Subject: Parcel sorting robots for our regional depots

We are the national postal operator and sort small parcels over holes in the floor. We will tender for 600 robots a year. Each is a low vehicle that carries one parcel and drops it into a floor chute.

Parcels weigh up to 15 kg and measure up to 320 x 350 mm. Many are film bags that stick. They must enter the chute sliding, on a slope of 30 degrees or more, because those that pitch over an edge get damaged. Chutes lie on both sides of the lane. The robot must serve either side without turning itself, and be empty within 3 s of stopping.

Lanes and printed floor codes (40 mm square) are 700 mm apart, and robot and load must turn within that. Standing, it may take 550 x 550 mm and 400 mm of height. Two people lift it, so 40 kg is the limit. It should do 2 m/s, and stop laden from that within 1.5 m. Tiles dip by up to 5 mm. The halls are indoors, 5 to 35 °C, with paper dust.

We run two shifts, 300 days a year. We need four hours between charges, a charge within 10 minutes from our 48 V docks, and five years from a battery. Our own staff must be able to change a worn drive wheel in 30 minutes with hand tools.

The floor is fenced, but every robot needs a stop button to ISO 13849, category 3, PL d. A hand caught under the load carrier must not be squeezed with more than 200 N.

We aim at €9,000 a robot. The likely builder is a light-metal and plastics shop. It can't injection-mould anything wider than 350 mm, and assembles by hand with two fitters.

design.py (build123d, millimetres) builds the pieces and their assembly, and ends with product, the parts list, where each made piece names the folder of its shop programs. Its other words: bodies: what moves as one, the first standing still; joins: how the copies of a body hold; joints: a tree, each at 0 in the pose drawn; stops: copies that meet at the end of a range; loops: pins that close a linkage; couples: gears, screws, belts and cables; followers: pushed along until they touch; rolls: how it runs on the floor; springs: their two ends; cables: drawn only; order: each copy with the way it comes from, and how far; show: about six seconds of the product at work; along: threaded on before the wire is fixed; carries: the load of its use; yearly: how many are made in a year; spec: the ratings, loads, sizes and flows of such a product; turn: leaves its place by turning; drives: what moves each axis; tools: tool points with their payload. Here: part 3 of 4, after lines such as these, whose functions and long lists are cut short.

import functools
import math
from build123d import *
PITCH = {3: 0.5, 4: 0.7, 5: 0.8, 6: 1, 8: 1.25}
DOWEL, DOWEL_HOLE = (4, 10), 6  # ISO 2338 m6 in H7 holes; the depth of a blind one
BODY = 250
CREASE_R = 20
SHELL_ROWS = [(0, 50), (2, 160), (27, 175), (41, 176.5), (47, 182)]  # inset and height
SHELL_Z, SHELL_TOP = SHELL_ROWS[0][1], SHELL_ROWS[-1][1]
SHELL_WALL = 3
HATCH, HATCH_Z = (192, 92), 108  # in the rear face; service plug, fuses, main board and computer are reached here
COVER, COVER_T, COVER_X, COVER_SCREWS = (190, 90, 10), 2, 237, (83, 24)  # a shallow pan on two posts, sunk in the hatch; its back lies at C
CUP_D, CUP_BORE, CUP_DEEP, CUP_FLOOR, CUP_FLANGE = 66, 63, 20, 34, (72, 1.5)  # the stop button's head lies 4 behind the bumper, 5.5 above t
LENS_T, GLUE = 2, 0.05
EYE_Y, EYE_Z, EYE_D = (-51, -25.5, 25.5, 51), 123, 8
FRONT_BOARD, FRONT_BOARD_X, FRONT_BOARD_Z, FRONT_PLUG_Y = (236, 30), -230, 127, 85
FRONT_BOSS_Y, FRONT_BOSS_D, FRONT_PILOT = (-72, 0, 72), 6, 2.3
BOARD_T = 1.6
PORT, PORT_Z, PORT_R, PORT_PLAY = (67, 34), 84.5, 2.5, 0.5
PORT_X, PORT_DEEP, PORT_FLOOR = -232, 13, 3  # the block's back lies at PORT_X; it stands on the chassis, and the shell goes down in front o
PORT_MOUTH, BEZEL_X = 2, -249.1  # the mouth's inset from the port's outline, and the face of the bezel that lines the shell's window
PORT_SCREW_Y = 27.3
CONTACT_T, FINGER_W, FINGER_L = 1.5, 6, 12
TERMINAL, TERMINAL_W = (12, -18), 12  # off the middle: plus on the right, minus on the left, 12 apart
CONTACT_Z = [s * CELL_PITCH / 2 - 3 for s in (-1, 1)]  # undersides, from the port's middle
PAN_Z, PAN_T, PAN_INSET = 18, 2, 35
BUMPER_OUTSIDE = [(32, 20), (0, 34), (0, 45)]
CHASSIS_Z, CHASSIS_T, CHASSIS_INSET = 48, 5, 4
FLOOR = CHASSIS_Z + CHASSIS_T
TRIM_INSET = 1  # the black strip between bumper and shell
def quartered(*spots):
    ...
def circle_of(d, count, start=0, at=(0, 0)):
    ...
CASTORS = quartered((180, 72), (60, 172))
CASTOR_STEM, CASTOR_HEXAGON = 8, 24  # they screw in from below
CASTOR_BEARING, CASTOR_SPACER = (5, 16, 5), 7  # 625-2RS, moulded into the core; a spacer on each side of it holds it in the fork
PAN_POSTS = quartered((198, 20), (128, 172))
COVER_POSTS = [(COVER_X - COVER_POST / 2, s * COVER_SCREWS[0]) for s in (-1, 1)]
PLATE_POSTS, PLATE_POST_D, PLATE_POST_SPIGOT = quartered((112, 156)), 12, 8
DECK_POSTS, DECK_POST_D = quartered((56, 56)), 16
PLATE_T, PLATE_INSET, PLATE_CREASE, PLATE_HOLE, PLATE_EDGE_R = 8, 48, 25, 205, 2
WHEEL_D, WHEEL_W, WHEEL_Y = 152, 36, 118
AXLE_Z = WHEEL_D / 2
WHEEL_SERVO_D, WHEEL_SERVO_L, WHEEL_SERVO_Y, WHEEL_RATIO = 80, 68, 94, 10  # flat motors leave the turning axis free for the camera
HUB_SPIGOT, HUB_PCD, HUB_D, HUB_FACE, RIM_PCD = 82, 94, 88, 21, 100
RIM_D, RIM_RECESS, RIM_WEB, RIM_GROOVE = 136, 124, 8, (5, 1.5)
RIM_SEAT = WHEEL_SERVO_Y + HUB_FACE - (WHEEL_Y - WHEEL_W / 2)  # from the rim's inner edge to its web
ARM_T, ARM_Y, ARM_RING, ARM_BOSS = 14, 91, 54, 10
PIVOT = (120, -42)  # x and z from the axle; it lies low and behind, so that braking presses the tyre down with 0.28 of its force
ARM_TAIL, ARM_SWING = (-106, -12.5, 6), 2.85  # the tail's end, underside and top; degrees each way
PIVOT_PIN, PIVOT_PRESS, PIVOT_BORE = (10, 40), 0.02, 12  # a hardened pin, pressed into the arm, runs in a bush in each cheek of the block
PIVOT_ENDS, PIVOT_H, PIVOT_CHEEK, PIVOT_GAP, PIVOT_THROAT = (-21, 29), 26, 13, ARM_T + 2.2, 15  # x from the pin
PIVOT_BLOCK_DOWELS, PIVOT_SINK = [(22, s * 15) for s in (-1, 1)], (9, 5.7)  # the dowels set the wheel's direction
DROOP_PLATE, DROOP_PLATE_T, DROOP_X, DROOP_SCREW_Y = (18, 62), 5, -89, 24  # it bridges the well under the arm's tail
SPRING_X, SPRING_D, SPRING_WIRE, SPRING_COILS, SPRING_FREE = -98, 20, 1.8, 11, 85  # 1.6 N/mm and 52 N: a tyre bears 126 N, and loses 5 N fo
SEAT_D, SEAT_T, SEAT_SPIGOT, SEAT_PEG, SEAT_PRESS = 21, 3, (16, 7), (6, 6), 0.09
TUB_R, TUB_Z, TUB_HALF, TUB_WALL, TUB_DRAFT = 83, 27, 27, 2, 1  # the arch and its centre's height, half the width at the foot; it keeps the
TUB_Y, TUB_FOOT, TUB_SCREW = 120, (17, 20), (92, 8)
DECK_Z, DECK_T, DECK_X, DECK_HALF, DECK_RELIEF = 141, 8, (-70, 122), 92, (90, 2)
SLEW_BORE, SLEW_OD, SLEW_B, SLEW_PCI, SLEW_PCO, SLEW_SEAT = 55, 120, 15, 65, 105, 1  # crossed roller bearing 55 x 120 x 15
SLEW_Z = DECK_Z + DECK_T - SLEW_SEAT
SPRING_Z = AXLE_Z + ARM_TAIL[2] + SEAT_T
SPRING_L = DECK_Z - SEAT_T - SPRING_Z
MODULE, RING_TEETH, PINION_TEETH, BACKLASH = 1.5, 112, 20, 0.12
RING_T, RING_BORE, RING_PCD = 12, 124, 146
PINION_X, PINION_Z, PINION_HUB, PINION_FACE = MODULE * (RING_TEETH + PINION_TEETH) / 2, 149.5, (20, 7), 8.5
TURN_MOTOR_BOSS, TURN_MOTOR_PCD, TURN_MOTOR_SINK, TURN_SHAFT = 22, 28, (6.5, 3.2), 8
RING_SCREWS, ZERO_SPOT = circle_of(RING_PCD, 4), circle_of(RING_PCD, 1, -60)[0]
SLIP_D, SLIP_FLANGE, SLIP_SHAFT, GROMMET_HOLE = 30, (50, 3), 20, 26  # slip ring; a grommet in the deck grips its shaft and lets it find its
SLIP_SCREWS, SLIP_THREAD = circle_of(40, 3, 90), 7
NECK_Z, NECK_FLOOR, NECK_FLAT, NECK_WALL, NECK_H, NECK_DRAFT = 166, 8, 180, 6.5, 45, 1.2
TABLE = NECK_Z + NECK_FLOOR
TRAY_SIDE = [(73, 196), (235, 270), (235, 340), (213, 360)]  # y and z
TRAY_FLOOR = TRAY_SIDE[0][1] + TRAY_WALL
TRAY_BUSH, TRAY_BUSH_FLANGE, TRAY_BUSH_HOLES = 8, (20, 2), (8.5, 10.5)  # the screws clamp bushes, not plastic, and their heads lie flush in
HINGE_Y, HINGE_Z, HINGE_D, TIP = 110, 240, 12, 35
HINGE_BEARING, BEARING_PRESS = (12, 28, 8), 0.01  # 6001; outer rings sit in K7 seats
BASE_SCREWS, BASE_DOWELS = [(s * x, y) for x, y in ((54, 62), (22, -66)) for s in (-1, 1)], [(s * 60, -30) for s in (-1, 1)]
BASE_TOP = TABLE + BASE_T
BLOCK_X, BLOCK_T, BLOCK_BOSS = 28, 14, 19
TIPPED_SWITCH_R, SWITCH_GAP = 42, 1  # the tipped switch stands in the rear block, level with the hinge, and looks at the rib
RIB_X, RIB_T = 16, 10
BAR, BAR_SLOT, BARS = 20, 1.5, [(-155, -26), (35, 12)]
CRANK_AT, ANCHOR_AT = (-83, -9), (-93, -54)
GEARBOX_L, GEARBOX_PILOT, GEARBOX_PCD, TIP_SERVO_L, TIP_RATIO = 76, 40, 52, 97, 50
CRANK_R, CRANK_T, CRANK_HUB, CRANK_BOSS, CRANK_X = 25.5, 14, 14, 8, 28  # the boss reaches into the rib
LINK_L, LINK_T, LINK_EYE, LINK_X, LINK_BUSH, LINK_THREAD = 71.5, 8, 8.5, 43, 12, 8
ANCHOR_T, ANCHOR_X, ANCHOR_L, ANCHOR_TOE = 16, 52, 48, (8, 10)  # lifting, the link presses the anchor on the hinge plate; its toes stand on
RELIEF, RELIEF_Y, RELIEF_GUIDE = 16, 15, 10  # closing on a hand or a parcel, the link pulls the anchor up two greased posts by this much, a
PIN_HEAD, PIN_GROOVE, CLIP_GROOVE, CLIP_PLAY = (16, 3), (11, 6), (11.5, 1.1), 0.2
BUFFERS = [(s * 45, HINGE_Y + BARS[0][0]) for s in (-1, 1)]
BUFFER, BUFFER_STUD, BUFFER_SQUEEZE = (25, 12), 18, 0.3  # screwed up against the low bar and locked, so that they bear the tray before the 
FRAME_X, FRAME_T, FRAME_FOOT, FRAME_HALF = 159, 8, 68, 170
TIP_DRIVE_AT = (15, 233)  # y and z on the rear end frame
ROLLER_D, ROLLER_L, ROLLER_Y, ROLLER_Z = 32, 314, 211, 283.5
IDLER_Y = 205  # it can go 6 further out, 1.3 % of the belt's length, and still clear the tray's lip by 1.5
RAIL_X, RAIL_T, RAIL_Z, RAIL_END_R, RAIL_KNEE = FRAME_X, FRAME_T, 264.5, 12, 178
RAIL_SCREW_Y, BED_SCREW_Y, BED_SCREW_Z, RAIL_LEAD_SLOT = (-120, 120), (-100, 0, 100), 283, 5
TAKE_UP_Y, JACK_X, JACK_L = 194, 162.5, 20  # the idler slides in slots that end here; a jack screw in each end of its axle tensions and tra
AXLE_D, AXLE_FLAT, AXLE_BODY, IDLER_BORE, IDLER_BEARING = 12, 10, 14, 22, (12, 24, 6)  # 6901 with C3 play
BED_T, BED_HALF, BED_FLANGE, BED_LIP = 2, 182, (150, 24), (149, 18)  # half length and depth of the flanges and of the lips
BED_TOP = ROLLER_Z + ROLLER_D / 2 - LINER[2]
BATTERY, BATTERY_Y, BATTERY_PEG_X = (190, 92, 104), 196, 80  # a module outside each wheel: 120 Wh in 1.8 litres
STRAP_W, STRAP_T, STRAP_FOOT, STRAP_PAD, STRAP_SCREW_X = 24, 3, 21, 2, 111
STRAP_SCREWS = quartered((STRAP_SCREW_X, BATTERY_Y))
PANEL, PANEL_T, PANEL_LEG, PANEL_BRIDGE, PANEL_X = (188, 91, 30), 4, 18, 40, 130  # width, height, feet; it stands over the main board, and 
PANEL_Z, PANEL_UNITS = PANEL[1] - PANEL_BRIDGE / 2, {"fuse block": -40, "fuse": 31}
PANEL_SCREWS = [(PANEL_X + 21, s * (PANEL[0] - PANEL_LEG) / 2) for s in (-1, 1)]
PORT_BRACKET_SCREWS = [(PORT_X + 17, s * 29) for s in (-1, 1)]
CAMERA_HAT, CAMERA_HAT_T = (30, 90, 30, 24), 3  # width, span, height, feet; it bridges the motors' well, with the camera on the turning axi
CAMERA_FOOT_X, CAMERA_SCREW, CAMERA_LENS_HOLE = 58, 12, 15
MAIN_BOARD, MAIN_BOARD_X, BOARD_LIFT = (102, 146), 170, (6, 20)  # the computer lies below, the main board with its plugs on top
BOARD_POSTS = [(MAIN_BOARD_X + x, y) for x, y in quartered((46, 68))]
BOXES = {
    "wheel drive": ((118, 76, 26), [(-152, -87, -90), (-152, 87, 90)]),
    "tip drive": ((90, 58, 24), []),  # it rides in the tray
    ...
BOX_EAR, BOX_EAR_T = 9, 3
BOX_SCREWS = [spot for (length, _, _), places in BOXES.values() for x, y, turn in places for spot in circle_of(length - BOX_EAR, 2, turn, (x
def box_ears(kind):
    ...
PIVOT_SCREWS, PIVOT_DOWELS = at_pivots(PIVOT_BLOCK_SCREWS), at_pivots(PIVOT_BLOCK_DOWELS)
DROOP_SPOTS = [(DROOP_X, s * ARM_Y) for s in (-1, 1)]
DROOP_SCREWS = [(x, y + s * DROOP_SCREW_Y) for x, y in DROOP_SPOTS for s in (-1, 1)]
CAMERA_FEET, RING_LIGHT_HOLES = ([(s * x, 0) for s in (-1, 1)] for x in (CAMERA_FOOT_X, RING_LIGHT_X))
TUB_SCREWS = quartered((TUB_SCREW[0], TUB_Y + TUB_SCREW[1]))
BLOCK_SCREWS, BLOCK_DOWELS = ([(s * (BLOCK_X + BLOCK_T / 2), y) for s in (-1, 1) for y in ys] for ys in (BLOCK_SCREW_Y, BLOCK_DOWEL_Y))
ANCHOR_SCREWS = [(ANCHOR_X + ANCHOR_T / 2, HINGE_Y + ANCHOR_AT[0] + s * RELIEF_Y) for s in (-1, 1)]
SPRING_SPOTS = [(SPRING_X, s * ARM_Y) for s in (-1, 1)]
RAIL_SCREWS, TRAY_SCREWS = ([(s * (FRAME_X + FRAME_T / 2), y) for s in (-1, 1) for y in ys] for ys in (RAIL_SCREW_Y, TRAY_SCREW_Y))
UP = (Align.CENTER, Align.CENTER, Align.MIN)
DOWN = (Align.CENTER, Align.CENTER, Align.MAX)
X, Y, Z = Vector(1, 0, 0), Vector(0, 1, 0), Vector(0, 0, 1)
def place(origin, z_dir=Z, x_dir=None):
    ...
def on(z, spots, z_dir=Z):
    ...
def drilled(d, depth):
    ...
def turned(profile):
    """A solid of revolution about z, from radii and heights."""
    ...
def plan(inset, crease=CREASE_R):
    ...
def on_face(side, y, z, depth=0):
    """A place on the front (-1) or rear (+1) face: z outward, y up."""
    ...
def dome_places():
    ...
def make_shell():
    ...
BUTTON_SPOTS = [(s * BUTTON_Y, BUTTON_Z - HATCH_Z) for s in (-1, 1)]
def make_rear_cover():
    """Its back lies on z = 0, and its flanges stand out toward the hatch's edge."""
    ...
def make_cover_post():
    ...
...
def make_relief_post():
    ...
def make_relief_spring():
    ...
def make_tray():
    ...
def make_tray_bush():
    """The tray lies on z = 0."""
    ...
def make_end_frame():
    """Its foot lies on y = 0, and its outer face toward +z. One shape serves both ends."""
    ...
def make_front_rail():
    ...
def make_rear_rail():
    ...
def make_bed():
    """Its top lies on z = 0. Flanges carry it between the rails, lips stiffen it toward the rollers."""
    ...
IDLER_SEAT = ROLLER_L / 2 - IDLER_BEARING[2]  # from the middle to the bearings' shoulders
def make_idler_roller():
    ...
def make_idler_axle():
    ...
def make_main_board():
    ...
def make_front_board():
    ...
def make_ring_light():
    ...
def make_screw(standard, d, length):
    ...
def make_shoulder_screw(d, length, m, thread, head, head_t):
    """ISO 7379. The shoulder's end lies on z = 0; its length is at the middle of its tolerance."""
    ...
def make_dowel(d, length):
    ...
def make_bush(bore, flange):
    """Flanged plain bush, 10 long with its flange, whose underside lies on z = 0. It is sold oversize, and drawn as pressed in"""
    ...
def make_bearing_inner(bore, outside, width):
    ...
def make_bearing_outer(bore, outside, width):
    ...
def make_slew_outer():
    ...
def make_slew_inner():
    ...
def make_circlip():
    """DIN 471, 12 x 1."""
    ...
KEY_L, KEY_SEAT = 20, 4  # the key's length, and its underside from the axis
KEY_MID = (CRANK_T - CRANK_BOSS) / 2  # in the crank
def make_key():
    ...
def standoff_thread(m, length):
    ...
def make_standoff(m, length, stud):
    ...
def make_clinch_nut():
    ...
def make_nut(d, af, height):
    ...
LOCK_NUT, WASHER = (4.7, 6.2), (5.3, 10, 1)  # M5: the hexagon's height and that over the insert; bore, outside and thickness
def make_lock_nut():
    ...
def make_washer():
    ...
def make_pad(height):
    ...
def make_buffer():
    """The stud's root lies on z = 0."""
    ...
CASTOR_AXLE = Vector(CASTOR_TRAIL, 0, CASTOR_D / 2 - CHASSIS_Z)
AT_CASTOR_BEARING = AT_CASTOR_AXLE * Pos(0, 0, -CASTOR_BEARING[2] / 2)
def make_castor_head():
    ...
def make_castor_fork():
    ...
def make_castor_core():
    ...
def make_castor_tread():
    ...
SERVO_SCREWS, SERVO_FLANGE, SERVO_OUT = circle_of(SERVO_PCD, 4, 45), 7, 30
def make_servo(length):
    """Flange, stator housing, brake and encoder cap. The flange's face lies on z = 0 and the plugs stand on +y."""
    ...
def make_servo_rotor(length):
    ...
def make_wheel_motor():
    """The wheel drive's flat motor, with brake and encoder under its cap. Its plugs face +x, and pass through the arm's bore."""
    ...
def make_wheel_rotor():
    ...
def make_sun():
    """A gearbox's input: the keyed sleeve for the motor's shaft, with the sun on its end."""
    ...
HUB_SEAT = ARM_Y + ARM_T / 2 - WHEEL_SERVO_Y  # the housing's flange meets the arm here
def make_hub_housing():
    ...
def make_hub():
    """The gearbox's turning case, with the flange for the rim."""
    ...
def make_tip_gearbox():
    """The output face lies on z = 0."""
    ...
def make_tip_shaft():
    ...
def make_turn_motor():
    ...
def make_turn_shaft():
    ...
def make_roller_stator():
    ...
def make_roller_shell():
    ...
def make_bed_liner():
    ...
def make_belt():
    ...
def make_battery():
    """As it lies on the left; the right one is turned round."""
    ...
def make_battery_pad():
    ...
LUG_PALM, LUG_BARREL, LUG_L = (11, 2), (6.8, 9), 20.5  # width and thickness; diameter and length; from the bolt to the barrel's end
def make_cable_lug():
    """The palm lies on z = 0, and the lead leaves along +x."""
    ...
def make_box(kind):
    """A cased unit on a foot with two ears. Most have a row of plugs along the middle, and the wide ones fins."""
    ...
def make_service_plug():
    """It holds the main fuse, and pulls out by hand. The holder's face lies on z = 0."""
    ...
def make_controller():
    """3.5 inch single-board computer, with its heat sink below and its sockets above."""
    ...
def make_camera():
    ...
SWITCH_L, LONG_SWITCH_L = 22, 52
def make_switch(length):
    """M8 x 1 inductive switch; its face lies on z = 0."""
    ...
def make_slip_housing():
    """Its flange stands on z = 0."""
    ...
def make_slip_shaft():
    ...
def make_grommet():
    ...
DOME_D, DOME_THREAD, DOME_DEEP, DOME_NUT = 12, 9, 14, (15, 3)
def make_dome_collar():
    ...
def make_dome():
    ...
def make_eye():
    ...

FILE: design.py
BUTTON_D, STOP_COLLAR, STOP_THREAD, STOP_HEAD, STOP_RISE, STOP_DEEP = 16, (20, 5), 9.5, (30, 14), 27, 28
STOP_NUT, STOP_BLOCK, STOP_TAB = (20, 4), (8.8, 17.8), (2.8, 0.5, 6)


def make_stop_body():
    with BuildPart() as body:
        Cylinder(STOP_COLLAR[0] / 2, STOP_COLLAR[1], align=UP)
        fillet(body.edges().group_by(Axis.Z)[-1], 1.2)
        Cylinder(BUTTON_D / 2, STOP_THREAD, align=DOWN)
        with Locations((0, 0, STOP_COLLAR[1])):
            drilled(13.42, 5)  # the head's stem slides here
    return body.part


def make_stop_head():
    d, height = STOP_HEAD
    with BuildPart() as head:
        with Locations((0, 0, STOP_RISE)):
            Cylinder(d / 2, height, align=DOWN)
        fillet(head.edges().group_by(Axis.Z)[-1], height / 2)
        fillet(head.edges().group_by(Axis.Z)[0], 1.5)
        with Locations((0, 0, STOP_COLLAR[1] - 0.8)):
            Cylinder(6.56, STOP_RISE - STOP_COLLAR[1] - 2, align=UP)
        with BuildSketch(Plane.XY.offset(STOP_RISE)):  # arrows that show the way to turn
            for angle, spot in zip((0, 120, 240), circle_of(0.38 * d, 3)):
                SlotArc(CenterArc((0, 0), 0.19 * d, angle, 60), 0.035 * d)
                with Locations(Location(spot, angle + 30)):
                    RegularPolygon(0.07 * d, 3)
        extrude(amount=-0.7, mode=Mode.SUBTRACT)
    return head.part


def make_stop_nut():
    d, height = STOP_NUT
    with BuildPart() as nut:
        with Locations((0, 0, -COVER_T)):
            Cylinder(d / 2, height, align=DOWN)
            drilled(BUTTON_D, height)
            with PolarLocations(d / 2, 12):
                drilled(d / 10, height)
    return nut.part


def make_stop_contacts():
    width, length = STOP_BLOCK
    with BuildPart() as contacts:
        with Locations((0, 0, -STOP_THREAD)):
            Box(STOP_COLLAR[0], STOP_COLLAR[0], 6, align=DOWN)
        fillet(contacts.edges().filter_by(Axis.Z), 2)
        with Locations((0, 0, -STOP_DEEP)):
            with GridLocations(width, 0, 2, 1):
                Box(width - 0.3, length, STOP_DEEP - STOP_THREAD - 6, align=UP)
            with GridLocations(width, length - 1.6 * STOP_TAB[0], 2, 2):
                Box(*STOP_TAB, align=DOWN)
    return contacts.part


def make_button():
    return turned([(0, -22), (6, -22), (6, -16), (BUTTON_D / 2, -16), (BUTTON_D / 2, 0), (9, 0), (9, 1), (8, 1.8), (6, 1.8), (6, 1.4), (0, 1.4)])


def make_aerial():
    with BuildPart() as aerial:
        Box(60, 14, 1, align=DOWN)
    return aerial.part


def make_trim_strip():
    top = BUMPER_OUTSIDE[-1][1]
    with BuildPart() as strip:
        with BuildSketch(Plane.XY.offset(top)):
            add(plan(TRIM_INSET))
            add(plan(CHASSIS_INSET, CREASE_R - CHASSIS_INSET), mode=Mode.SUBTRACT)
        extrude(amount=SHELL_Z - top)
    return strip.part


# ---------------------------------------------------------------- where everything stands

SIDES = (-1, 1)  # left, right; or front, rear
CASTOR_PLACES = on(CHASSIS_Z, CASTORS)
CASTOR_BEARINGS = [p * AT_CASTOR_BEARING for p in CASTOR_PLACES]
DRIVES = [place((0, s * WHEEL_SERVO_Y, AXLE_Z), Y * s, -X) for s in SIDES]  # a motor's flange, z outward
WHEELS = [d * Pos(0, 0, HUB_FACE - RIM_SEAT) for d in DRIVES]
PIVOTS = [Vector(PIVOT[0], s * ARM_Y, AXLE_Z + PIVOT[1]) for s in SIDES]
BUSH_PLACES = [place(p + Y * (s * PIVOT_GAP / 2), Y * -s) for p in PIVOTS for s in SIDES]
DOWELS = on(CHASSIS_Z - DOWEL[1] / 2, PIVOT_DOWELS) + on(TABLE - DOWEL[1] / 2, BASE_DOWELS) + on(BASE_TOP + DOWEL_HOLE - DOWEL[1], BLOCK_DOWELS)
DOMES = dome_places()
COVER_PLACE = place((COVER_X, 0, HATCH_Z), X, Y)
POWER, START = [COVER_PLACE * Pos(*spot, COVER_T) for spot in BUTTON_SPOTS]
STOP = COVER_PLACE * Pos(0, 0, COVER_T - CUP_DEEP) * Rot(0, 0, 90)
PORT_PLACE = place((PORT_X, 0, PORT_Z), -X, -Y)
TERMINALS = [Pos(PORT_X - TERMINAL[1], s * TERMINAL[0], PORT_Z + z + CONTACT_T) for s, z in zip(SIDES, CONTACT_Z)]  # on top of the combs' tabs
PANEL_PLACES = {kind: place((PANEL_X + PANEL_T, y, FLOOR + PANEL_Z), X, Y) for kind, y in PANEL_UNITS.items()}
BEVEL = [Vector(BODY - inset, 0, z) for inset, z in SHELL_ROWS[1:3]]  # of the shoulder, over the hatch
AERIAL = place((BEVEL[0] + BEVEL[1]) / 2, Y.cross(BEVEL[1] - BEVEL[0]), Y) * Pos(0, 0, -SHELL_WALL - GLUE)
PINION_TURN = Pos(PINION_X, 0, 0) * Rot(0, 0, 180 / PINION_TEETH)

BOARD_Z = (FLOOR + BOARD_LIFT[0], FLOOR + sum(BOARD_LIFT) + BOARD_T)
CAMERA_Z = FLOOR + CAMERA_HAT[2]
RING_LIGHT_Z = CAMERA_Z - CAMERA_HAT_T - BOARD_LIFT[0]
RING_Z = NECK_Z - RING_T


def by_hinge(x, spot=(0, 0), z_dir=X, x_dir=Y):
    """A place at x, and at y and z from the hinge."""
    return place((x, HINGE_Y + spot[0], HINGE_Z + spot[1]), z_dir, x_dir)


def crank_angle(tip):
    """The crank's direction in the tray at this tilt. At both ends of the stroke it stands near a dead centre."""
    reach = Vector(CRANK_AT) - Vector(ANCHOR_AT).rotate(Axis.Z, tip)
    return math.degrees(math.atan2(reach.Y, reach.X) + math.acos((LINK_L**2 - reach.length**2 - CRANK_R**2) / (2 * reach.length * CRANK_R)))


def crank_pin():
    return Vector(CRANK_AT) + Vector(CRANK_R, 0).rotate(Axis.Z, crank_angle(0))


def sideways(v):
    return Vector(0, v.X, v.Y)


PIN_AT = (crank_pin().X, crank_pin().Y)
CRANK_WAY, LINK_WAY = sideways(crank_pin() - Vector(CRANK_AT)), sideways(crank_pin() - Vector(ANCHOR_AT))
GEARBOX = by_hinge(RIB_X, CRANK_AT)
TIP_SERVO = by_hinge(RIB_X - GEARBOX_L, CRANK_AT, X, Z)
TIP_DRIVE = place((FRAME_X, *TIP_DRIVE_AT), -X, Y)
CRANK = by_hinge(CRANK_X, CRANK_AT, X, CRANK_WAY)
HINGE_BEARINGS = [by_hinge(s * PIN_HALF, z_dir=X * -s) for s in SIDES]
SWITCHES = [Pos(*ZERO_SPOT, RING_Z - 3.2), by_hinge(RIB_X + RIB_T + SWITCH_GAP, TIPPED_SWITCH, -X)]
LOW_BAR = (HINGE_Y + BARS[0][0], HINGE_Z + BARS[0][1])
DOWN_SWITCH = place((0, LOW_BAR[0], BASE_TOP + SWITCH_GAP), -Z, X)  # it looks down at the hinge plate, and loses it when the tray is half a degree up
ROLLERS = [place((0, y, ROLLER_Z), X, flats) for y, flats in ((-ROLLER_Y, Y), (IDLER_Y, Z))]
IDLER_BEARINGS = [ROLLERS[1] * place((0, 0, s * IDLER_SEAT), Z * s) for s in SIDES]
BED_SPOTS = [(s, y) for s in SIDES for y in BED_SCREW_Y]


def spots_in(frame, z, spots, z_dir=Z):
    return [frame * p for p in on(z, spots, z_dir)]


# Each kind of screw: standard, thread, length, places. These and the shoulder screws go into metal with medium thread locker.
SCREWS = {
    "Pan screw": ("ISO7380", 4, 8, on(PAN_Z, PAN_POSTS, -Z)),
    "Deck post screw": ("ISO4762", 6, 16, on(CHASSIS_Z, DECK_POSTS, -Z)),
    "Deck screw": ("ISO10642", 6, 20, on(DECK_Z + DECK_T, DECK_POSTS)),
    "Foot screw": ("ISO4762", 5, 16, on(CHASSIS_Z, PLATE_POSTS + COVER_POSTS, -Z)),
    "Pivot block screw": ("ISO4762", 5, 25, on(CHASSIS_Z - PIVOT_H + PIVOT_SINK[1], PIVOT_SCREWS, -Z)),
    "Droop plate screw": ("ISO4762", 4, 10, on(CHASSIS_Z - DROOP_PLATE_T, DROOP_SCREWS, -Z)),
    "Cover screw": ("ISO7380", 4, 12, spots_in(COVER_PLACE, COVER_T, quartered(COVER_SCREWS))),
    "Terminal screw": ("ISO7380", 5, 12, [p * Pos(0, 0, LUG_PALM[1] + WASHER[2]) for p in TERMINALS]),
    "Slip ring screw": ("ISO7380", 3, 8, on(TABLE + SLIP_FLANGE[1], SLIP_SCREWS)),
    "Plate screw": ("ISO10642", 5, 20, on(SHELL_TOP + PLATE_T, PLATE_POSTS)),
    "Unit screw": ("ISO4762", 4, 8, on(FLOOR + BOX_EAR_T, BOX_SCREWS + PORT_BRACKET_SCREWS + CAMERA_FEET)),
    "Panel screw": ("ISO4762", 4, 8, on(FLOOR + PANEL_T, PANEL_SCREWS)),
    "Fuse screw": ("ISO4762", 4, 8, [p for kind, where in PANEL_PLACES.items() for p in spots_in(where, BOX_EAR_T, box_ears(kind))]),
    "Tip drive screw": ("ISO4762", 4, 10, spots_in(TIP_DRIVE, BOX_EAR_T, box_ears("tip drive"))),
    "Bracket screw": ("ISO7380", 4, 8, on(FLOOR + STRAP_T, STRAP_SCREWS)),
    "Tub screw": ("ISO7380", 4, 8, on(FLOOR + TUB_WALL, TUB_SCREWS)),
    "Camera screw": ("ISO7380", 3, 8, on(CAMERA_Z - CAMERA_HAT_T, [(s * CAMERA_SCREW, 0) for s in SIDES], -Z)),
    "Board screw": ("ISO7380", 3, 6, on(BOARD_Z[1] + BOARD_T, BOARD_POSTS) + on(RING_LIGHT_Z - BOARD_T, RING_LIGHT_HOLES, -Z) + spots_in(PORT_PLACE, PORT_FLOOR, [(s * PORT_SCREW_Y, 0) for s in SIDES])),
    "Visor screw": ("TAPPING", 2.9, 9.5, [place((FRONT_BOARD_X + BOARD_T, y, FRONT_BOARD_Z), X) for y in FRONT_BOSS_Y]),
    "Motor screw": ("ISO4762", 5, 16, spots_in(TIP_SERVO, -SERVO_FLANGE, SERVO_SCREWS, -Z)),
    "Hub screw": ("ISO4762", 5, 20, [p for d in DRIVES for p in spots_in(d, HUB_SEAT - ARM_T, ARM_SCREWS, -Z)]),
    "Rim screw": ("ISO4762", 5, 16, [p for d in DRIVES for p in spots_in(d, HUB_FACE + RIM_WEB, circle_of(RIM_PCD, 8))]),
    "Slew screw": ("ISO4762", 5, 16, on(SLEW_Z + SLEW_B - 5.4, SLEW_SCREWS)),
    "Turn motor screw": ("ISO4762", 3, 10, on(DECK_Z + DECK_T - TURN_MOTOR_SINK[1], TURN_MOTOR_SCREWS)),
    "Neck screw": ("ISO10642", 5, 20, on(TABLE, HUB_SCREWS)),
    "Ring gear screw": ("ISO4762", 4, 14, on(RING_Z + RING_SINK[1], RING_SCREWS, -Z)),
    "Zero flag screw": ("ISO7380", 4, 18, on(RING_Z, [ZERO_SPOT], -Z)),
    "Block screw": ("ISO10642", 5, 16, on(TABLE, BLOCK_SCREWS + ANCHOR_SCREWS, -Z)),
    "Hinge plate screw": ("ISO4762", 6, 12, on(BASE_TOP, BASE_SCREWS)),
    "Gearbox screw": ("ISO4762", 5, 12, [by_hinge(RIB_X + RIB_T - GEARBOX_SINK[1], spot) for spot in GEARBOX_SCREWS]),
    "Rib screw": ("ISO4762", 5, 30, [by_hinge(BAR_SEATS[k], (BARS[b][0] + s * BAR / 2, BARS[b][1]), Y * s, X) for k, b, s in ((1, 0, -1), (1, 1, 1), (0, 1, 1))]),
    "Frame screw": ("ISO10642", 6, 20, [by_hinge(s * (FRAME_X + FRAME_T), spot, X * s) for s in SIDES for spot in BARS]),
    "Tray screw": ("ISO10642", 4, 16, on(TRAY_SIDE[0][1] - TRAY_BUSH_FLANGE[1], TRAY_SCREWS, -Z)),
    "Rail screw": ("ISO7380", 4, 40, on(ROLLER_Z + RAIL_END_R, RAIL_SCREWS)),
    "Jack screw": ("ISO4026", 4, JACK_L, [place((s * JACK_X, TAKE_UP_Y + JACK_L, ROLLER_Z), Y) for s in SIDES]),
    "Bed screw": ("ISO10642", 4, 12, [place((s * (RAIL_X + RAIL_T), y, BED_SCREW_Z), X * s) for s, y in BED_SPOTS]),
    "Pinion set screw": ("ISO4026", 4, 6, [PINION_TURN * place((9, 0, PINION_Z + PINION_HUB[1] / 2), X)]),
    "Crank set screw": ("ISO4026", 4, 5, [CRANK * CRANK_SET_SCREW]),
    "Hinge set screw": ("ISO4026", 5, 16, [by_hinge(PIN_SEAT, (0, PIN_GROOVE[0] / 2 + 16), Z, X)]),
}


def at(places, piece):
    return [p * piece for p in places]


def screws(name):
    *size, places = SCREWS[name]
    return at(places, make_screw(*size))


def box_places(kind):
    return [Pos(x, y, FLOOR) * Rot(0, 0, turn) for x, y, turn in BOXES[kind][1]]


def boxes(kind):
    return at(box_places(kind), make_box(kind))


if __name__ == "__main__":
    assembly = Compound(children=[
        Pos(0, 0, CHASSIS_Z) * make_chassis(),  # Chassis-1
        Pos(0, 0, 0) * make_shell(),  # Shell-1
        Pos(0, 0, SHELL_TOP) * make_top_plate(),  # Top plate-1
        Pos(0, 0, 0) * make_bumper(),  # Bumper-1
        Pos(0, 0, 0) * make_trim_strip(),  # Trim strip-1
        Pos(0, 0, PAN_Z) * make_belly_pan(),  # Belly pan-1
        *at(on(CHASSIS_Z, PAN_POSTS, -Z), make_standoff(4, CHASSIS_Z - PAN_Z - PAN_T, CHASSIS_T)),  # Pan standoff
        *at(on(FLOOR, PLATE_POSTS), make_plate_post()),  # Plate post
        *at(on(FLOOR, DECK_POSTS), make_deck_post()),  # Deck post
        *at(CASTOR_PLACES, make_castor_head()),  # Castor head
        *at(CASTOR_PLACES, make_castor_fork()),  # Castor fork
        *at(CASTOR_PLACES, make_castor_core()),  # Castor core
        *at(CASTOR_PLACES, make_castor_tread()),  # Castor tread
        *at(CASTOR_BEARINGS, make_bearing_outer(*CASTOR_BEARING)),  # Castor bearing outer
        *at(CASTOR_BEARINGS, make_bearing_inner(*CASTOR_BEARING)),  # Castor bearing inner
        Pos(0, 0, 0) * make_visor(),  # Visor-1
        Pos(0, 0, 0) * make_left_lens(),  # Left lens-1
        Pos(0, 0, 0) * make_right_lens(),  # Right lens-1
        on_face(-1, 0, EYE_Z, LENS_T) * make_sensor_strip(),  # Sensor strip-1
        place((FRONT_BOARD_X + BOARD_T, 0, FRONT_BOARD_Z), -X, -Y) * make_front_board(),  # Front board-1
        *at([place((FRONT_BOARD_X, y, EYE_Z), -X) for y in EYE_Y], make_eye()),  # Range eye
        *at(DOMES, make_dome_collar()),  # Dome collar
        *at(DOMES, make_dome()),  # Dome
        *at([p * Pos(0, 0, -SHELL_WALL - 0.1 - DOME_NUT[1]) for p in DOMES], make_nut(DOME_D, *DOME_NUT)),  # Dome nut
        *at(on(FLOOR, COVER_POSTS), make_cover_post()),  # Cover post
        COVER_PLACE * make_rear_cover(),  # Rear cover-1
        STOP * make_stop_cup(),  # Stop cup-1
        STOP * make_stop_body(),  # Stop button body-1
        STOP * make_stop_head(),  # Stop button head-1
        STOP * make_stop_nut(),  # Stop button nut-1
        STOP * make_stop_contacts(),  # Stop button contacts-1
        START * make_button(),  # Start button-1
        START * Pos(0, 0, -COVER_T - 3) * make_nut(BUTTON_D, 19, 3),  # Start button nut-1
        POWER * make_button(),  # Power switch-1
        POWER * Pos(0, 0, -COVER_T - 3) * make_nut(BUTTON_D, 19, 3),  # Power switch nut-1
        AERIAL * make_aerial(),  # Aerial-1
        PORT_PLACE * make_contact_block(),  # Contact block-1
        *at([PORT_PLACE * p for p in CONTACT_PLACES], make_contact()),  # Contact
        *at(TERMINALS, make_cable_lug()),  # Cable lug
        *at([p * Pos(0, 0, LUG_PALM[1]) for p in TERMINALS], make_washer()),  # Terminal washer
        *at([p * place((0, 0, -CONTACT_T), -Z, X) for p in TERMINALS], make_lock_nut()),  # Terminal nut
        place((PORT_X, 0, FLOOR), Z, -Y) * make_port_bracket(),  # Port bracket-1
        place((BEZEL_X, 0, PORT_Z), X, Y) * make_port_bezel(),  # Port bezel-1
        *at([place((0, s * BATTERY_Y, FLOOR), Z, X * -s) for s in SIDES], make_battery()),  # Battery
        *at([place((0, s * BATTERY_Y, FLOOR + BATTERY[2]), Z, Y) for s in SIDES], make_battery_pad()),  # Battery pad
        *at([place((0, s * BATTERY_Y, FLOOR), Z, Y) for s in SIDES], make_battery_strap()),  # Battery strap
        *boxes("wheel drive"),  # Wheel drive
        TIP_DRIVE * make_box("tip drive"),  # Tip drive-1
        *boxes("contactor"),  # Contactor
        *boxes("precharge"),  # Precharge module
        place((PANEL_X, 0, FLOOR), Z, -Y) * make_fuse_panel(),  # Fuse panel-1
        PANEL_PLACES["fuse"] * make_box("fuse"),  # Main fuse-1
        PANEL_PLACES["fuse"] * Pos(0, 0, BOXES["fuse"][0][2] - 6) * make_service_plug(),  # Service plug-1
        PANEL_PLACES["fuse block"] * make_box("fuse block"),  # Fuse block-1
        *boxes("safety relay"),  # Safety relay
        *boxes("converter 24"),  # Converter 24 V
        *boxes("converter 12"),  # Converter 12 V
        *at(on(FLOOR, BOARD_POSTS) + on(CAMERA_Z - CAMERA_HAT_T, RING_LIGHT_HOLES, -Z), make_standoff(3, BOARD_LIFT[0], 6)),  # Short standoff
        Pos(MAIN_BOARD_X, 0, BOARD_Z[0]) * make_controller(),  # Controller-1
        *at(on(BOARD_Z[0] + BOARD_T, BOARD_POSTS), make_standoff(3, BOARD_LIFT[1], 6)),  # Long standoff
        Pos(MAIN_BOARD_X, 0, BOARD_Z[1]) * make_main_board(),  # Main board-1
        place((0, 0, FLOOR), Z, Y) * make_camera_bracket(),  # Camera bracket-1
        place((0, 0, CAMERA_Z), Z, Y) * make_camera(),  # Floor camera-1
        place((0, 0, RING_LIGHT_Z), -Z, X) * make_ring_light(),  # Ring light-1
        *at([Pos(p.X, p.Y, CHASSIS_Z - PIVOT_H) for p in PIVOTS], make_pivot_block()),  # Pivot block
        *at(BUSH_PLACES, make_bush(10, 18)),  # Pivot bush
        *at([place(p - Y * (PIVOT_PIN[1] / 2), Y) for p in PIVOTS], make_dowel(*PIVOT_PIN)),  # Pivot pin
        *at(DOWELS, make_dowel(*DOWEL)),  # Dowel
        *at(on(CHASSIS_Z - DROOP_PLATE_T, DROOP_SPOTS), make_droop_plate()),  # Droop plate
        *at([place((0, s * ARM_Y + ARM_T / 2, AXLE_Z), -Y, X) for s in SIDES], make_wheel_arm()),  # Wheel arm
        *at(DRIVES, make_wheel_motor()),  # Wheel motor
        *at(DRIVES, make_wheel_rotor()),  # Wheel rotor
        *at(DRIVES, make_hub_housing()),  # Hub housing
        *at(DRIVES, make_sun()),  # Hub sun
        *at(DRIVES, make_hub()),  # Hub
        *at(WHEELS, make_rim()),  # Rim
        *at(WHEELS, make_tyre()),  # Tyre
        *at([place((0, s * TUB_Y, FLOOR), Z, X * s) for s in SIDES], make_wheel_tub()),  # Wheel tub
        *at(on(SPRING_Z - SEAT_T, SPRING_SPOTS) + on(DECK_Z, SPRING_SPOTS, -Z), make_spring_seat()),  # Spring seat
        *at(on(SPRING_Z, SPRING_SPOTS), make_spring()),  # Spring
        *at(on(CHASSIS_Z, DROOP_SPOTS, -Z), make_pad(5)),  # Droop pad
        *at(on(DECK_Z, [(0, s * (DECK_HALF - 5)) for s in SIDES]), make_pad(5)),  # Bump pad
        Pos(0, 0, DECK_Z) * make_deck(),  # Deck-1
        Pos(0, 0, DECK_Z) * make_grommet(),  # Grommet-1
        Pos(0, 0, SLEW_Z) * make_slew_outer(),  # Slew outer ring-1
        Pos(0, 0, SLEW_Z) * make_slew_inner(),  # Slew inner ring-1
        place((PINION_X, 0, DECK_Z), Z, -Y) * make_turn_motor(),  # Turn motor-1
        PINION_TURN * Pos(0, 0, DECK_Z) * make_turn_shaft(),  # Turn motor shaft-1
        PINION_TURN * Pos(0, 0, PINION_Z) * make_pinion(),  # Pinion-1
        Pos(0, 0, RING_Z) * make_ring_gear(),  # Ring gear-1
        Pos(0, 0, NECK_Z) * make_neck(),  # Neck-1
        Pos(0, 0, TABLE) * make_slip_housing(),  # Slip ring housing-1
        Pos(0, 0, TABLE) * make_slip_shaft(),  # Slip ring shaft-1
        *at(SWITCHES, make_switch(SWITCH_L)),  # Switch
        DOWN_SWITCH * make_switch(LONG_SWITCH_L),  # Long switch-1
        *at(on(DECK_Z, [ZERO_SPOT], -Z) + [by_hinge(PIN_HALF, TIPPED_SWITCH), Pos(0, LOW_BAR[0], LOW_BAR[1] + BAR / 2)], make_nut(8, 13, 4)),  # Switch nut
        Pos(0, 0, TABLE) * make_hinge_plate(),  # Hinge plate-1
        *at(on(LOW_BAR[1] - BAR / 2 + BUFFER_SQUEEZE - BUFFER[1], BUFFERS), make_buffer()),  # Buffer
        *at(on(BASE_TOP, BUFFERS), make_nut(6, 10, 5.2)),  # Buffer nut
        by_hinge(-PIN_HALF) * make_front_hinge_block(),  # Front hinge block-1
        by_hinge(BLOCK_X) * make_rear_hinge_block(),  # Rear hinge block-1
        *at(HINGE_BEARINGS, make_bearing_outer(*HINGE_BEARING)),  # Hinge bearing outer
        *at(HINGE_BEARINGS, make_bearing_inner(*HINGE_BEARING)),  # Hinge bearing inner
        by_hinge(0) * make_hinge_pin(),  # Hinge pin-1
        by_hinge(PIN_CLIP - 0.05, z_dir=-X) * make_circlip(),  # Circlip-1
        Pos(ANCHOR_X + ANCHOR_T / 2, HINGE_Y + ANCHOR_AT[0], BASE_TOP) * make_link_anchor(),  # Link anchor-1
        *at(on(BASE_TOP, ANCHOR_SCREWS), make_relief_post()),  # Relief post
        *at(on(BASE_TOP + ANCHOR_H, ANCHOR_SCREWS), make_relief_spring()),  # Relief spring
        by_hinge(LINK_X, ANCHOR_AT, X, LINK_WAY) * make_link(),  # Link-1
        *at([by_hinge(LINK_X, spot, -X) for spot in (ANCHOR_AT, PIN_AT)], make_bush(10, 18)),  # Link bush
        *at([by_hinge(ANCHOR_X, ANCHOR_AT, -X), by_hinge(CRANK_X + CRANK_T, PIN_AT)], make_shoulder_screw(10, 10, LINK_THREAD, 13, 16, 7)),  # Link screw
        CRANK * make_crank(),  # Crank-1
        CRANK * place((-KEY_SEAT, 0, KEY_MID), -X, Z) * make_key(),  # Key-1
        CRANK * Pos(0, 0, RIB_X - CRANK_X) * make_tip_shaft(),  # Tip gearbox shaft-1
        GEARBOX * make_tip_gearbox(),  # Tip gearbox-1
        TIP_SERVO * make_sun(),  # Tip gearbox sun-1
        TIP_SERVO * make_servo(TIP_SERVO_L),  # Tip motor-1
        TIP_SERVO * make_servo_rotor(TIP_SERVO_L),  # Tip rotor-1
        by_hinge(RIB_X) * make_motor_rib(),  # Motor rib-1
        by_hinge(-RIB_X - RIB_T) * make_hinge_ear(),  # Hinge ear-1
        *at([by_hinge(0, spot, Y * -s, X) for s, spot in zip(SIDES, BARS)], make_cradle_bar()),  # Cradle bar
        *at([place((s * FRAME_X, 0, TRAY_FLOOR), X * s, Y * s) for s in SIDES], make_end_frame()),  # End frame
        Pos(0, 0, 0) * make_tray(),  # Tray-1
        *at(on(TRAY_SIDE[0][1], TRAY_SCREWS), make_tray_bush()),  # Tray bush
        place((-RAIL_X, 0, ROLLER_Z), -X, -Y) * make_front_rail(),  # Front rail-1
        place((RAIL_X, 0, ROLLER_Z), X, Y) * make_rear_rail(),  # Rear rail-1
        Pos(0, 0, BED_TOP) * make_bed(),  # Bed-1
        Pos(0, 0, BED_TOP) * make_bed_liner(),  # Bed liner-1
        *at([place((s * (RAIL_X - BED_T), y, BED_SCREW_Z), X * -s) for s, y in BED_SPOTS], make_clinch_nut()),  # Clinch nut
        ROLLERS[0] * make_roller_stator(),  # Motor roller axle-1
        ROLLERS[0] * make_roller_shell(),  # Motor roller-1
        ROLLERS[1] * make_idler_axle(),  # Idler axle-1
        ROLLERS[1] * make_idler_roller(),  # Idler roller-1
        *at(IDLER_BEARINGS, make_bearing_outer(*IDLER_BEARING)),  # Idler bearing outer
        *at(IDLER_BEARINGS, make_bearing_inner(*IDLER_BEARING)),  # Idler bearing inner
        place((0, 0, ROLLER_Z), X, Y) * make_belt(),  # Belt-1
        *screws("Pan screw"),  # Pan screw
        *screws("Deck post screw"),  # Deck post screw
        *screws("Deck screw"),  # Deck screw
        *screws("Foot screw"),  # Foot screw
        *screws("Pivot block screw"),  # Pivot block screw
        *screws("Droop plate screw"),  # Droop plate screw
        *screws("Cover screw"),  # Cover screw
        *screws("Terminal screw"),  # Terminal screw
        *screws("Slip ring screw"),  # Slip ring screw
        *screws("Plate screw"),  # Plate screw
        *screws("Unit screw"),  # Unit screw
        *screws("Panel screw"),  # Panel screw
        *screws("Fuse screw"),  # Fuse screw
        *screws("Tip drive screw"),  # Tip drive screw
        *screws("Bracket screw"),  # Bracket screw
        *screws("Tub screw"),  # Tub screw
        *screws("Camera screw"),  # Camera screw
        *screws("Board screw"),  # Board screw
        *screws("Visor screw"),  # Visor screw
        *screws("Motor screw"),  # Motor screw
        *screws("Hub screw"),  # Hub screw
        *screws("Rim screw"),  # Rim screw
        *screws("Slew screw"),  # Slew screw
        *screws("Turn motor screw"),  # Turn motor screw
        *screws("Neck screw"),  # Neck screw
        *screws("Ring gear screw"),  # Ring gear screw
        *screws("Zero flag screw"),  # Zero flag screw
        *screws("Block screw"),  # Block screw
        *screws("Hinge plate screw"),  # Hinge plate screw
        *screws("Gearbox screw"),  # Gearbox screw
        *screws("Rib screw"),  # Rib screw
        *screws("Frame screw"),  # Frame screw
        *screws("Tray screw"),  # Tray screw
        *screws("Rail screw"),  # Rail screw
        *screws("Jack screw"),  # Jack screw
        *screws("Bed screw"),  # Bed screw
        *screws("Pinion set screw"),  # Pinion set screw
        *screws("Crank set screw"),  # Crank set screw
        *screws("Hinge set screw"),  # Hinge set screw
    ])


# ---------------------------------------------------------------- the product


def n(name, *numbers):
    """Copies of a piece, by number; all of a kind of screw if none is given."""
    return [f"{name}-{k}" for k in numbers or range(1, len(SCREWS[name][3]) + 1)]


def span(name, first, last):
    return n(name, *range(first, last + 1))


def one(*names, k=1):
    return [f"{name}-{k}" for name in names]


def made(name, material, finish, **more):
    return {name: {"folder": name.lower().replace(" ", "_"), "material": material, "finish": finish, **more}}


def unit(bought, *parts):
    """A bought unit's parts, each as name, material, finish, grams and its threads."""
    return {name: {"bought": bought, "material": material, "finish": finish, "grams": grams, **({"threads": threads[0]} if threads else {})} for name, material, finish, grams, *threads in parts}

def threads(d, z0, z1, spots=((0, 0),), male=False, pitch=None):
    return [{"male": male, "d": d, "pitch": pitch or PITCH[d], "from": [x, y, z0], "to": [x, y, z1]} for x, y in spots]


def standoff(name, m, length, stud, grams):
    return unit(f"male-female hexagon standoff M{m} x {length} + {stud}, brass", (name, "brass", "brass", grams, threads(m, 0, -stud, male=True) + threads(m, length, length - standoff_thread(m, length))))


def button(name, action):
    return unit(f"panel push button 16 mm, {action}, 24 V", (name, "stainless steel", "stainless steel", 12, threads(BUTTON_D, -16, -0.5, male=True, pitch=1)),
                (f"{name} nut", "brass", "nickel", 3, threads(BUTTON_D, 0, 3, pitch=1)))


ORANGE, DARK, LAMP = "#f9ae33", "#3b3d40", "#9cf6fa"
AL, SHEET, STEEL = "aluminium 6061-T6", "aluminium 5052-H32", "steel C45"

pieces = {
    **made("Shell", "ABS", f"{ORANGE} plastic"),
    **made("Tray", "HDPE", f"{ORANGE} plastic"),
    **made("Top plate", AL, "#c9c8ce paint"),
    **made("Bumper", "rubber EPDM", f"{DARK} rubber"),
    **made("Belly pan", SHEET, f"{DARK} paint"),
    **made("Rear cover", SHEET, f"{ORANGE} paint"),
    **made("Cover post", AL, "aluminium"),
    **made("Stop cup", AL, "#f2c80f paint"),
    **made("Chassis", SHEET, "aluminium"),
    **made("Plate post", AL, "aluminium"),
    **made("Deck post", AL, "aluminium"),
    **made("Visor", "PC", "black plastic"),
    **made("Left lens", "PC", f"{LAMP} plastic"),
    **made("Right lens", "PC", f"{LAMP} plastic"),
    **made("Sensor strip", "acrylic", "#4d4f52 plastic"),
    **made("Contact block", "PA6-GF30 V0", "black plastic"),
    **made("Contact", "copper", "nickel"),
    **made("Port bracket", SHEET, "aluminium"),
    **made("Battery strap", SHEET, "aluminium"),
    **made("Camera bracket", SHEET, "aluminium"),
    **made("Main board", "FR4", "green plastic"),
    **made("Front board", "FR4", "green plastic"),
    **made("Ring light", "FR4", "green plastic"),
    **made("Pivot block", AL, "aluminium"),
    **made("Droop plate", SHEET, "aluminium"),
    **made("Wheel arm", AL, "aluminium"),
    **made("Rim", AL, "aluminium"),
    **made("Tyre", "TPU", "#26272a rubber"),
    **made("Spring seat", "acetal (POM)", "white plastic"),
    **made("Spring", "spring steel", "zinc steel"),
    **made("Deck", AL, "aluminium", threads=threads(8, 0, DECK_T, [ZERO_SPOT], pitch=1)),
    **made("Pinion", STEEL, "blackened steel"),
    **made("Ring gear", "acetal (POM)", "white plastic"),
    **made("Neck", "aluminium A356", "#26282b paint"),
    **made("Hinge plate", SHEET, "aluminium"),
    **made("Front hinge block", AL, "aluminium"),
    **made("Rear hinge block", AL, "aluminium"),
    **made("Hinge pin", STEEL, "blackened steel"),
    **made("Link anchor", STEEL, "blackened steel"),
    **made("Link", "mild steel S235", "zinc steel"),
    **made("Crank", STEEL, "blackened steel"),
    **made("Motor rib", AL, "aluminium"),
    **made("Hinge ear", AL, "aluminium"),
    **made("Cradle bar", AL, "aluminium"),
    **made("End frame", AL, "aluminium"),
    **made("Tray bush", AL, "aluminium"),
    **made("Front rail", AL, f"{ORANGE} paint"),
    **made("Rear rail", AL, f"{ORANGE} paint"),
    **made("Bed", SHEET, "aluminium"),
    **made("Idler axle", AL, "aluminium"),
    **made("Idler roller", AL, "aluminium"),
    **made("Port bezel", "ABS", "black plastic"),
    **made("Fuse panel", SHEET, "aluminium"),
    **made("Wheel tub", "PP", "black plastic"),
    **made("Relief post", "stainless steel 303", "stainless steel"),
    **made("Relief spring", "spring steel", "zinc steel"),
    **unit("swivel castor 35 x 14 polyurethane, ball race, wheel on a sealed ball bearing 625-2RS, stem M8 x 5, 30 kg",
           ("Castor head", "zinc steel", "zinc steel", 21, threads(CASTOR_STEM, 0, CHASSIS_T, male=True)), ("Castor fork", "steel", "black paint", 18),
           ("Castor core", "PA6", "#f08a14 plastic", 6), ("Castor tread", "TPU", "#1c1c1e rubber", 8),
           ("Castor bearing outer", "bearing steel", "ground steel", 4), ("Castor bearing inner", "bearing steel", "ground steel", 1)),
    **unit("wheel drive: flat servo motor 48 V, 400 W, 1.27 N m, 3000 rpm, with encoder and 24 V spring brake, on a planetary hub gearbox 10:1, 40 N m, sealed wheel bearings",
           ("Wheel motor", "aluminium and steel", "black paint", 1000), ("Wheel rotor", "steel", "steel", 340), ("Hub housing", "aluminium and steel", "steel", 560, threads(5, HUB_SEAT, 12, ARM_SCREWS)),
           ("Hub sun", "steel", "steel", 75), ("Hub", "aluminium and steel", "blackened steel", 520, threads(5, HUB_FACE, 13, circle_of(RIM_PCD, 8)))),
    **unit("servo motor 60 mm, 48 V, 200 W, 0.64 N m, 3000 rpm, with encoder and 24 V spring brake", ("Tip motor", "aluminium and steel", "black paint", 850), ("Tip rotor", "steel", "steel", 300)),
    **unit("planetary gearbox 60 mm, 50:1, 35 N m rated, 56 N m peak", ("Tip gearbox", "aluminium and steel", "steel", 720, threads(5, 0, -10, circle_of(GEARBOX_PCD, 4, 45)) + threads(5, -GEARBOX_L, 10.5 - GEARBOX_L, SERVO_SCREWS)),
           ("Tip gearbox sun", "steel", "steel", 75), ("Tip gearbox shaft", "steel", "steel", 250)),
    **unit("planetary gear motor 36 mm, 24 V, 110 rpm, 1.5 N m, with encoder and side plug", ("Turn motor", "steel and zinc", "steel", 409, threads(3, 0, -7, circle_of(TURN_MOTOR_PCD, 4, 45))), ("Turn motor shaft", "steel C45", "steel", 11)),
    **unit("motor roller 32 x 314, crowned and lagged, 24 V, 40 W brushless, planetary gears, built-in driver", ("Motor roller axle", "steel", "steel", 560), ("Motor roller", "steel", "black rubber", 340)),
    **unit("bolted crossed roller bearing 55 x 120 x 15, static 29.5 kN", ("Slew outer ring", "bearing steel", "ground steel", 631), ("Slew inner ring", "bearing steel", "ground steel", 369, threads(5, SLEW_B, 0, HUB_SCREWS))),
    "Belt": {"bought": "endless conveyor belt, polyurethane on polyester fabric, bare fabric back, 312 x 1, 930 long inside", "material": "TPU", "finish": "#55585a rubber", "grams": 335, "flexible": True},
    **unit("self-adhesive UHMW-PE slide film 0.5, cut to 298 x 356", ("Bed liner", "HDPE", "white plastic", 50)),
    **{f"{where} bearing {ring}": {"bought": f"BEARING {size}"} for where, size in (("Hinge", 6001), ("Idler", 6901)) for ring in ("outer", "inner")},
    **unit("lithium titanate battery module 24 V, 5 Ah, for two in series, with management board, protection, thermistor, auxiliary output and wake input", ("Battery", "ABS", "#2d4f7c plastic", 3000)),
    **unit("self-adhesive foam strip 24 x 3", ("Battery pad", "foam", "black foam", 1.5)),
    **unit("servo drive 48 V, 15 A, 35 A peak, CAN, two-channel safe torque off, brake output", ("Wheel drive", "aluminium", "black paint", 300)),
    **unit("servo drive 48 V, 7 A, 20 A peak, CAN, two-channel safe torque off, brake output, two limit inputs", ("Tip drive", "aluminium", "black paint", 170)),
    **unit("DC contactor 48 V, 80 A, coil 24 V, with mirror contact", ("Contactor", "PA6", "black plastic", 150)),
    **unit("precharge module 48 V: relay with coil 24 V, and resistor 22 ohm", ("Precharge module", "aluminium", "aluminium", 40)),
    **unit("service disconnect 58 V, touch-proof, with a fuse of 80 A in its pull-out plug", ("Main fuse", "PA6", "black plastic", 60), ("Service plug", "PA6", "red plastic", 40)),
    **unit("fuse block 58 V, 100 A, with minus bar and blade fuses of 30, 30 and 15 A", ("Fuse block", "PA6", "black plastic", 90)),
    **unit("safety relay 24 V, category 3, PL d: two channels, monitored start, feedback loop, force-guided 8 A contacts, three of them delayed, on a screw-down foot", ("Safety relay", "PA6", "yellow plastic", 200)),
    **unit("DC converter 48 V to 24 V, 8 A", ("Converter 24 V", "aluminium", "aluminium", 230)),
    **unit("DC converter 48 V to 12 V, 5 A", ("Converter 12 V", "aluminium", "aluminium", 90)),
    **unit("single-board computer 146 x 102, 12 V, 10 W, CAN FD, Ethernet, wireless", ("Controller", "FR4", "#1f5a3a plastic", 260)),
    **unit("floor code camera, global shutter, 120 frames a second, 85 degree lens, USB, 5 V, 1 W", ("Floor camera", "aluminium", "black paint", 55, threads(3, 0, 6, [(0, s * CAMERA_SCREW) for s in SIDES]))),
    **unit("self-adhesive patch aerial 2.4 and 5 GHz", ("Aerial", "FR4", "black plastic", 3)),
    **unit("inductive switch M8 x 1, 2 mm on all metals, 24 V, PNP, side lead", ("Switch", "brass", "nickel", 8, threads(8, 0, -SWITCH_L, male=True, pitch=1))),
    **unit("inductive switch M8 x 1, 52 long, 2 mm on all metals, 24 V, PNP", ("Long switch", "brass", "nickel", 15, threads(8, 0, -LONG_SWITCH_L, male=True, pitch=1))),
    **unit("infrared proximity sensor, dome, M12 x 1 with nut, 5 V", ("Dome collar", "ABS", "chrome", 3, threads(DOME_D, -DOME_THREAD, -0.5, male=True, pitch=1)), ("Dome", "PC", "#27303f plastic", 1),
           ("Dome nut", "pa6", "black plastic", 0.3, threads(DOME_D, 0, DOME_NUT[1], pitch=1))),
    **unit("infrared range sensor, 8 mm can, 5 V", ("Range eye", "PC", "#27303f plastic", 1)),
    **unit("emergency stop button 16 mm, 30 mm head, twist release, 2 NC", ("Stop button body", "pa6", "yellow plastic", 5, threads(BUTTON_D, -STOP_THREAD, -0.5, male=True, pitch=1)),
           ("Stop button head", "pa6", "red plastic", 6), ("Stop button nut", "pa6", "grey plastic", 1.5, threads(BUTTON_D, -5.9, -COVER_T, pitch=1)), ("Stop button contacts", "pa6", "grey plastic", 5)),
    **button("Start button", "momentary"),
    **button("Power switch", "latching"),
    **unit("slip ring 30 mm with flange, 2 rings of 20 A, 2 of 5 A, 8 of 2 A, leads from the shaft's end", ("Slip ring housing", "aluminium", "black paint", 85), ("Slip ring shaft", "stainless steel", "stainless steel", 45)),
    "Grommet": {"bought": "rubber grommet 19.5 x 26, panel 6", "material": "rubber", "finish": "black rubber", "grams": 3},
    "Trim strip": {"bought": "self-adhesive rubber strip 5 x 3", "material": "rubber", "finish": "#111113 rubber", "grams": 30},
    **{name: {"bought": "flanged plain bush 10 x 12 x 10, flange 18, plastic", "material": "filled pa6 with solid lubricant", "finish": "dark grey plastic", "grams": 0.7} for name in ("Pivot bush", "Link bush")},
    **unit("hardened dowel pin 10 m6 x 40, steel, ISO 8734", ("Pivot pin", "hardened steel, 60 HRC", "ground steel", 24.7)),
    **unit("shoulder screw 10 x 10, M8, ISO 7379, 12.9", ("Link screw", "alloy steel 12.9", "blackened steel", 20.4, threads(LINK_THREAD, 0, -13, male=True))),
    "Dowel": {"bought": f"ISO2338 {DOWEL[0]}x{DOWEL[1]}"},
    "Circlip": {"bought": "circlip DIN 471 12 x 1 for a shaft", "material": "spring steel", "finish": "blackened steel", "grams": 0.5, "flexible": True},
    **unit("parallel key DIN6885 A 5 x 5 x 20, steel C45", ("Key", "steel C45", "bright steel", 3.7)),
    **unit("rubber stop buffer 25 x 12, 70 Shore A, stud M6 x 18", ("Buffer", "rubber", "black rubber", 17, threads(6, 0, -BUFFER_STUD, male=True))),
    **standoff("Pan standoff", 4, CHASSIS_Z - PAN_Z - PAN_T, CHASSIS_T, 10),
    **standoff("Short standoff", 3, BOARD_LIFT[0], 6, 1.4),
    **standoff("Long standoff", 3, BOARD_LIFT[1], 6, 4.4),
    "Droop pad": {"bought": "FOOT 10x5"},
    "Bump pad": {"bought": "FOOT 10x5"},
    "Switch nut": {"bought": "ISO4035 M8x1"},
    "Buffer nut": {"bought": "ISO4032 M6"},
    "Cable lug": {"bought": "bare ring terminal 10 mm2, M5", "material": "copper, tinned", "finish": "tin", "grams": 3.6},
    "Terminal washer": {"bought": "ISO7089 M5"},
    "Terminal nut": {"bought": "ISO7040 M5"},
    "Clinch nut": {"bought": "CLINCH M4"},
    **{name: {"bought": f"{standard} {'M' * (standard != 'TAPPING')}{d}x{length}", **({"finish": "blackened steel"} if name == "Board screw" else {})} for name, (standard, d, length, _) in SCREWS.items()},
}

WHEEL_SIDES = (("left", 1, -1), ("right", 2, 1))
bodies = {"base": ["Chassis-1"]}
joints, couples, stops, springs, drives = [], [], [], [], []
joins = [["Visor-1", "Shell-1", "glue"], ["Left lens-1", "Visor-1", "glue"], ["Right lens-1", "Visor-1", "glue"], ["Sensor strip-1", "Visor-1", "glue"], ["Aerial-1", "Shell-1", "glue"],
         ["Stop cup-1", "Rear cover-1", "glue"], ["Trim strip-1", "Chassis-1", "glue"], ["Port bezel-1", "Shell-1", "glue"], ["Key-1", "Tip gearbox shaft-1", "press"], ["Slip ring shaft-1", "Grommet-1", "press"],
         ["Bed liner-1", "Bed-1", "glue"], *[[c, "Front board-1", "solder"] for c in span("Range eye", 1, len(EYE_Y))],
         *[[c, seat, "press"] for seat, first, last in (("Chassis-1", 1, 4), ("Neck-1", 5, 6), ("Front hinge block-1", 7, 8), ("Rear hinge block-1", 9, 10)) for c in span("Dowel", first, last)],
         *[["Contact block-1", c, "overmould"] for c in n("Contact", 1, 2)], *[[c, "Bed-1", "press"] for c in span("Clinch nut", 1, len(BED_SPOTS))],
         *[[c, "Link-1", "press"] for c in n("Link bush", 1, 2)], ["Hinge bearing outer-1", "Front hinge block-1", "press"], ["Hinge bearing outer-2", "Rear hinge block-1", "press"],
         *[[c, "Idler roller-1", "press"] for c in n("Idler bearing outer", 1, 2)],
         *[[*one("Dome", "Dome collar", k=k), "glue"] for k in range(1, len(DOMES) + 1)]]  # each dome comes sealed to its collar


def hinge(name, parent, where, axis, **more):
    joints.append({"name": name, "type": "hinge", "on": parent, "moves": more.pop("moves", name), "at": list(where), "axis": list(axis), **more})


for side, k, s in WHEEL_SIDES:
    arm, wheel, rotor, axle = f"{side} arm", f"{side} wheel", f"{side} rotor", (0, s * WHEEL_Y, AXLE_Z)
    bodies[arm] = one("Wheel arm", "Wheel motor", "Hub housing", "Pivot pin", "Spring seat", k=k) + span("Hub screw", 6 * k - 5, 6 * k)
    bodies[wheel] = one("Hub", "Rim", "Tyre", k=k) + span("Rim screw", 8 * k - 7, 8 * k)
    bodies[rotor] = one("Wheel rotor", "Hub sun", k=k)
    hinge(arm, "base", PIVOTS[k - 1], Y, range=[-ARM_SWING, ARM_SWING])  # the floor moves it, against the spring
    hinge(wheel, arm, axle, -Y)
    hinge(rotor, arm, axle, -Y)
    couples.append({"follows": rotor, "drive": wheel, "ratio": -WHEEL_RATIO, "between": one("Hub sun", "Hub", k=k), "unit": True})
    drives.append({"joint": wheel, "by": one("Wheel motor", "Wheel rotor", k=k), "rated": 12, "peak": 36, "speed": 1800, "brake": True})
    stops += [{"joint": arm, "at": -ARM_SWING, "between": one("Wheel arm", "Droop pad", k=k)}, {"joint": arm, "at": ARM_SWING, "between": one("Wheel arm", "Bump pad", k=k)}]
    springs.append({"copy": f"Spring-{k}", "from": [arm, [SPRING_X, s * ARM_Y, SPRING_Z]], "to": ["base", [SPRING_X, s * ARM_Y, SPRING_Z + SPRING_L]]})
    joins += [[f"Tyre-{k}", f"Rim-{k}", "overmould"], [f"Droop pad-{k}", f"Droop plate-{k}", "glue"], [f"Bump pad-{k}", "Deck-1", "glue"], *[[c, f"Pivot block-{k}", "press"] for c in n("Pivot bush", 2 * k - 1, 2 * k)],
              [f"Pivot pin-{k}", f"Wheel arm-{k}", "press"], [f"Spring seat-{k}", f"Wheel arm-{k}", "press"], [f"Spring seat-{k + 2}", "Deck-1", "press"], [*one("Battery pad", "Battery strap", k=k), "glue"]]

for k, (x, y) in enumerate(CASTORS, 1):
    bodies[f"swivel {k}"], bodies[f"castor {k}"] = one("Castor fork", "Castor bearing inner", k=k), one("Castor core", "Castor tread", "Castor bearing outer", k=k)
    hinge(f"swivel {k}", "base", (x, y, CHASSIS_Z), Z)
    hinge(f"castor {k}", f"swivel {k}", Vector(x, y, CHASSIS_Z) + CASTOR_AXLE, -Y)

bodies |= {
    "pinion": one("Pinion", "Turn motor shaft", "Pinion set screw"),
    "turntable": one("Neck", "Ring gear", "Slew inner ring", "Hinge plate", "Front hinge block", "Rear hinge block", "Zero flag screw", "Slip ring housing") + one("Switch", "Switch nut", k=2)
    + [c for name in ("Buffer", "Buffer nut", "Hinge bearing outer", "Relief post", "Relief spring") for c in n(name, 1, 2)] + span("Dowel", 5, 10)
    + [c for name in ("Neck screw", "Ring gear screw", "Block screw", "Hinge plate screw", "Slip ring screw") for c in n(name)],
    "tray": one("Tray", "Motor rib", "Hinge ear", "Hinge pin", "Circlip", "Hinge set screw", "Tip gearbox", "Tip motor", "Tip drive", "Long switch", "Front rail", "Rear rail", "Bed", "Bed liner", "Belt",
                "Motor roller axle", "Idler axle") + n("Switch nut", 3)
    + [c for name in ("Cradle bar", "End frame", "Hinge bearing inner", "Idler bearing inner") for c in n(name, 1, 2)] + span("Clinch nut", 1, len(BED_SPOTS)) + span("Tray bush", 1, len(TRAY_SCREWS))
    + [c for name in ("Motor screw", "Gearbox screw", "Rib screw", "Frame screw", "Tip drive screw", "Tray screw", "Rail screw", "Jack screw", "Bed screw") for c in n(name)],
    "crank": one("Crank", "Key", "Tip gearbox shaft", "Crank set screw") + n("Link screw", 2),
    "tip rotor": one("Tip rotor", "Tip gearbox sun"),
    "anchor": one("Link anchor", "Link screw"),
    "link": one("Link") + n("Link bush", 1, 2),
    "drive roller": one("Motor roller"),
    "idler": one("Idler roller") + n("Idler bearing outer", 1, 2),
}
CRANK_SWING = round(crank_angle(TIP) - crank_angle(0), 1)
hinge("turn", "base", (0, 0, SLEW_Z), Z, moves="turntable")
hinge("pinion", "base", (PINION_X, 0, PINION_Z), Z)
hinge("tip", "turntable", by_hinge(0).position, -X, moves="tray", range=[0, TIP])  # tipped, the crank lies open: the robot is for a fenced sorting floor
hinge("crank", "tray", CRANK.position, X, range=[0, CRANK_SWING])
hinge("tip rotor", "tray", TIP_SERVO.position, X)
joints.append({"name": "relief", "type": "slide", "on": "turntable", "moves": "anchor", "at": [*ANCHOR_SCREWS[0], BASE_TOP], "axis": list(Z), "range": [0, RELIEF]})
stops += [{"joint": "relief", "at": 0, "between": one("Link anchor", "Hinge plate")}, {"joint": "relief", "at": RELIEF, "between": one("Link anchor", "Relief post")}]
springs += [{"copy": f"Relief spring-{k}", "from": ["anchor", [x, y, BASE_TOP + ANCHOR_H]], "to": ["turntable", [x, y, BASE_TOP + RELIEF_SEAT]]} for k, (x, y) in enumerate(ANCHOR_SCREWS, 1)]
hinge("link", "anchor", by_hinge(LINK_X + LINK_T / 2, ANCHOR_AT).position, X)
hinge("belt", "tray", ROLLERS[0].position, -X, moves="drive roller")
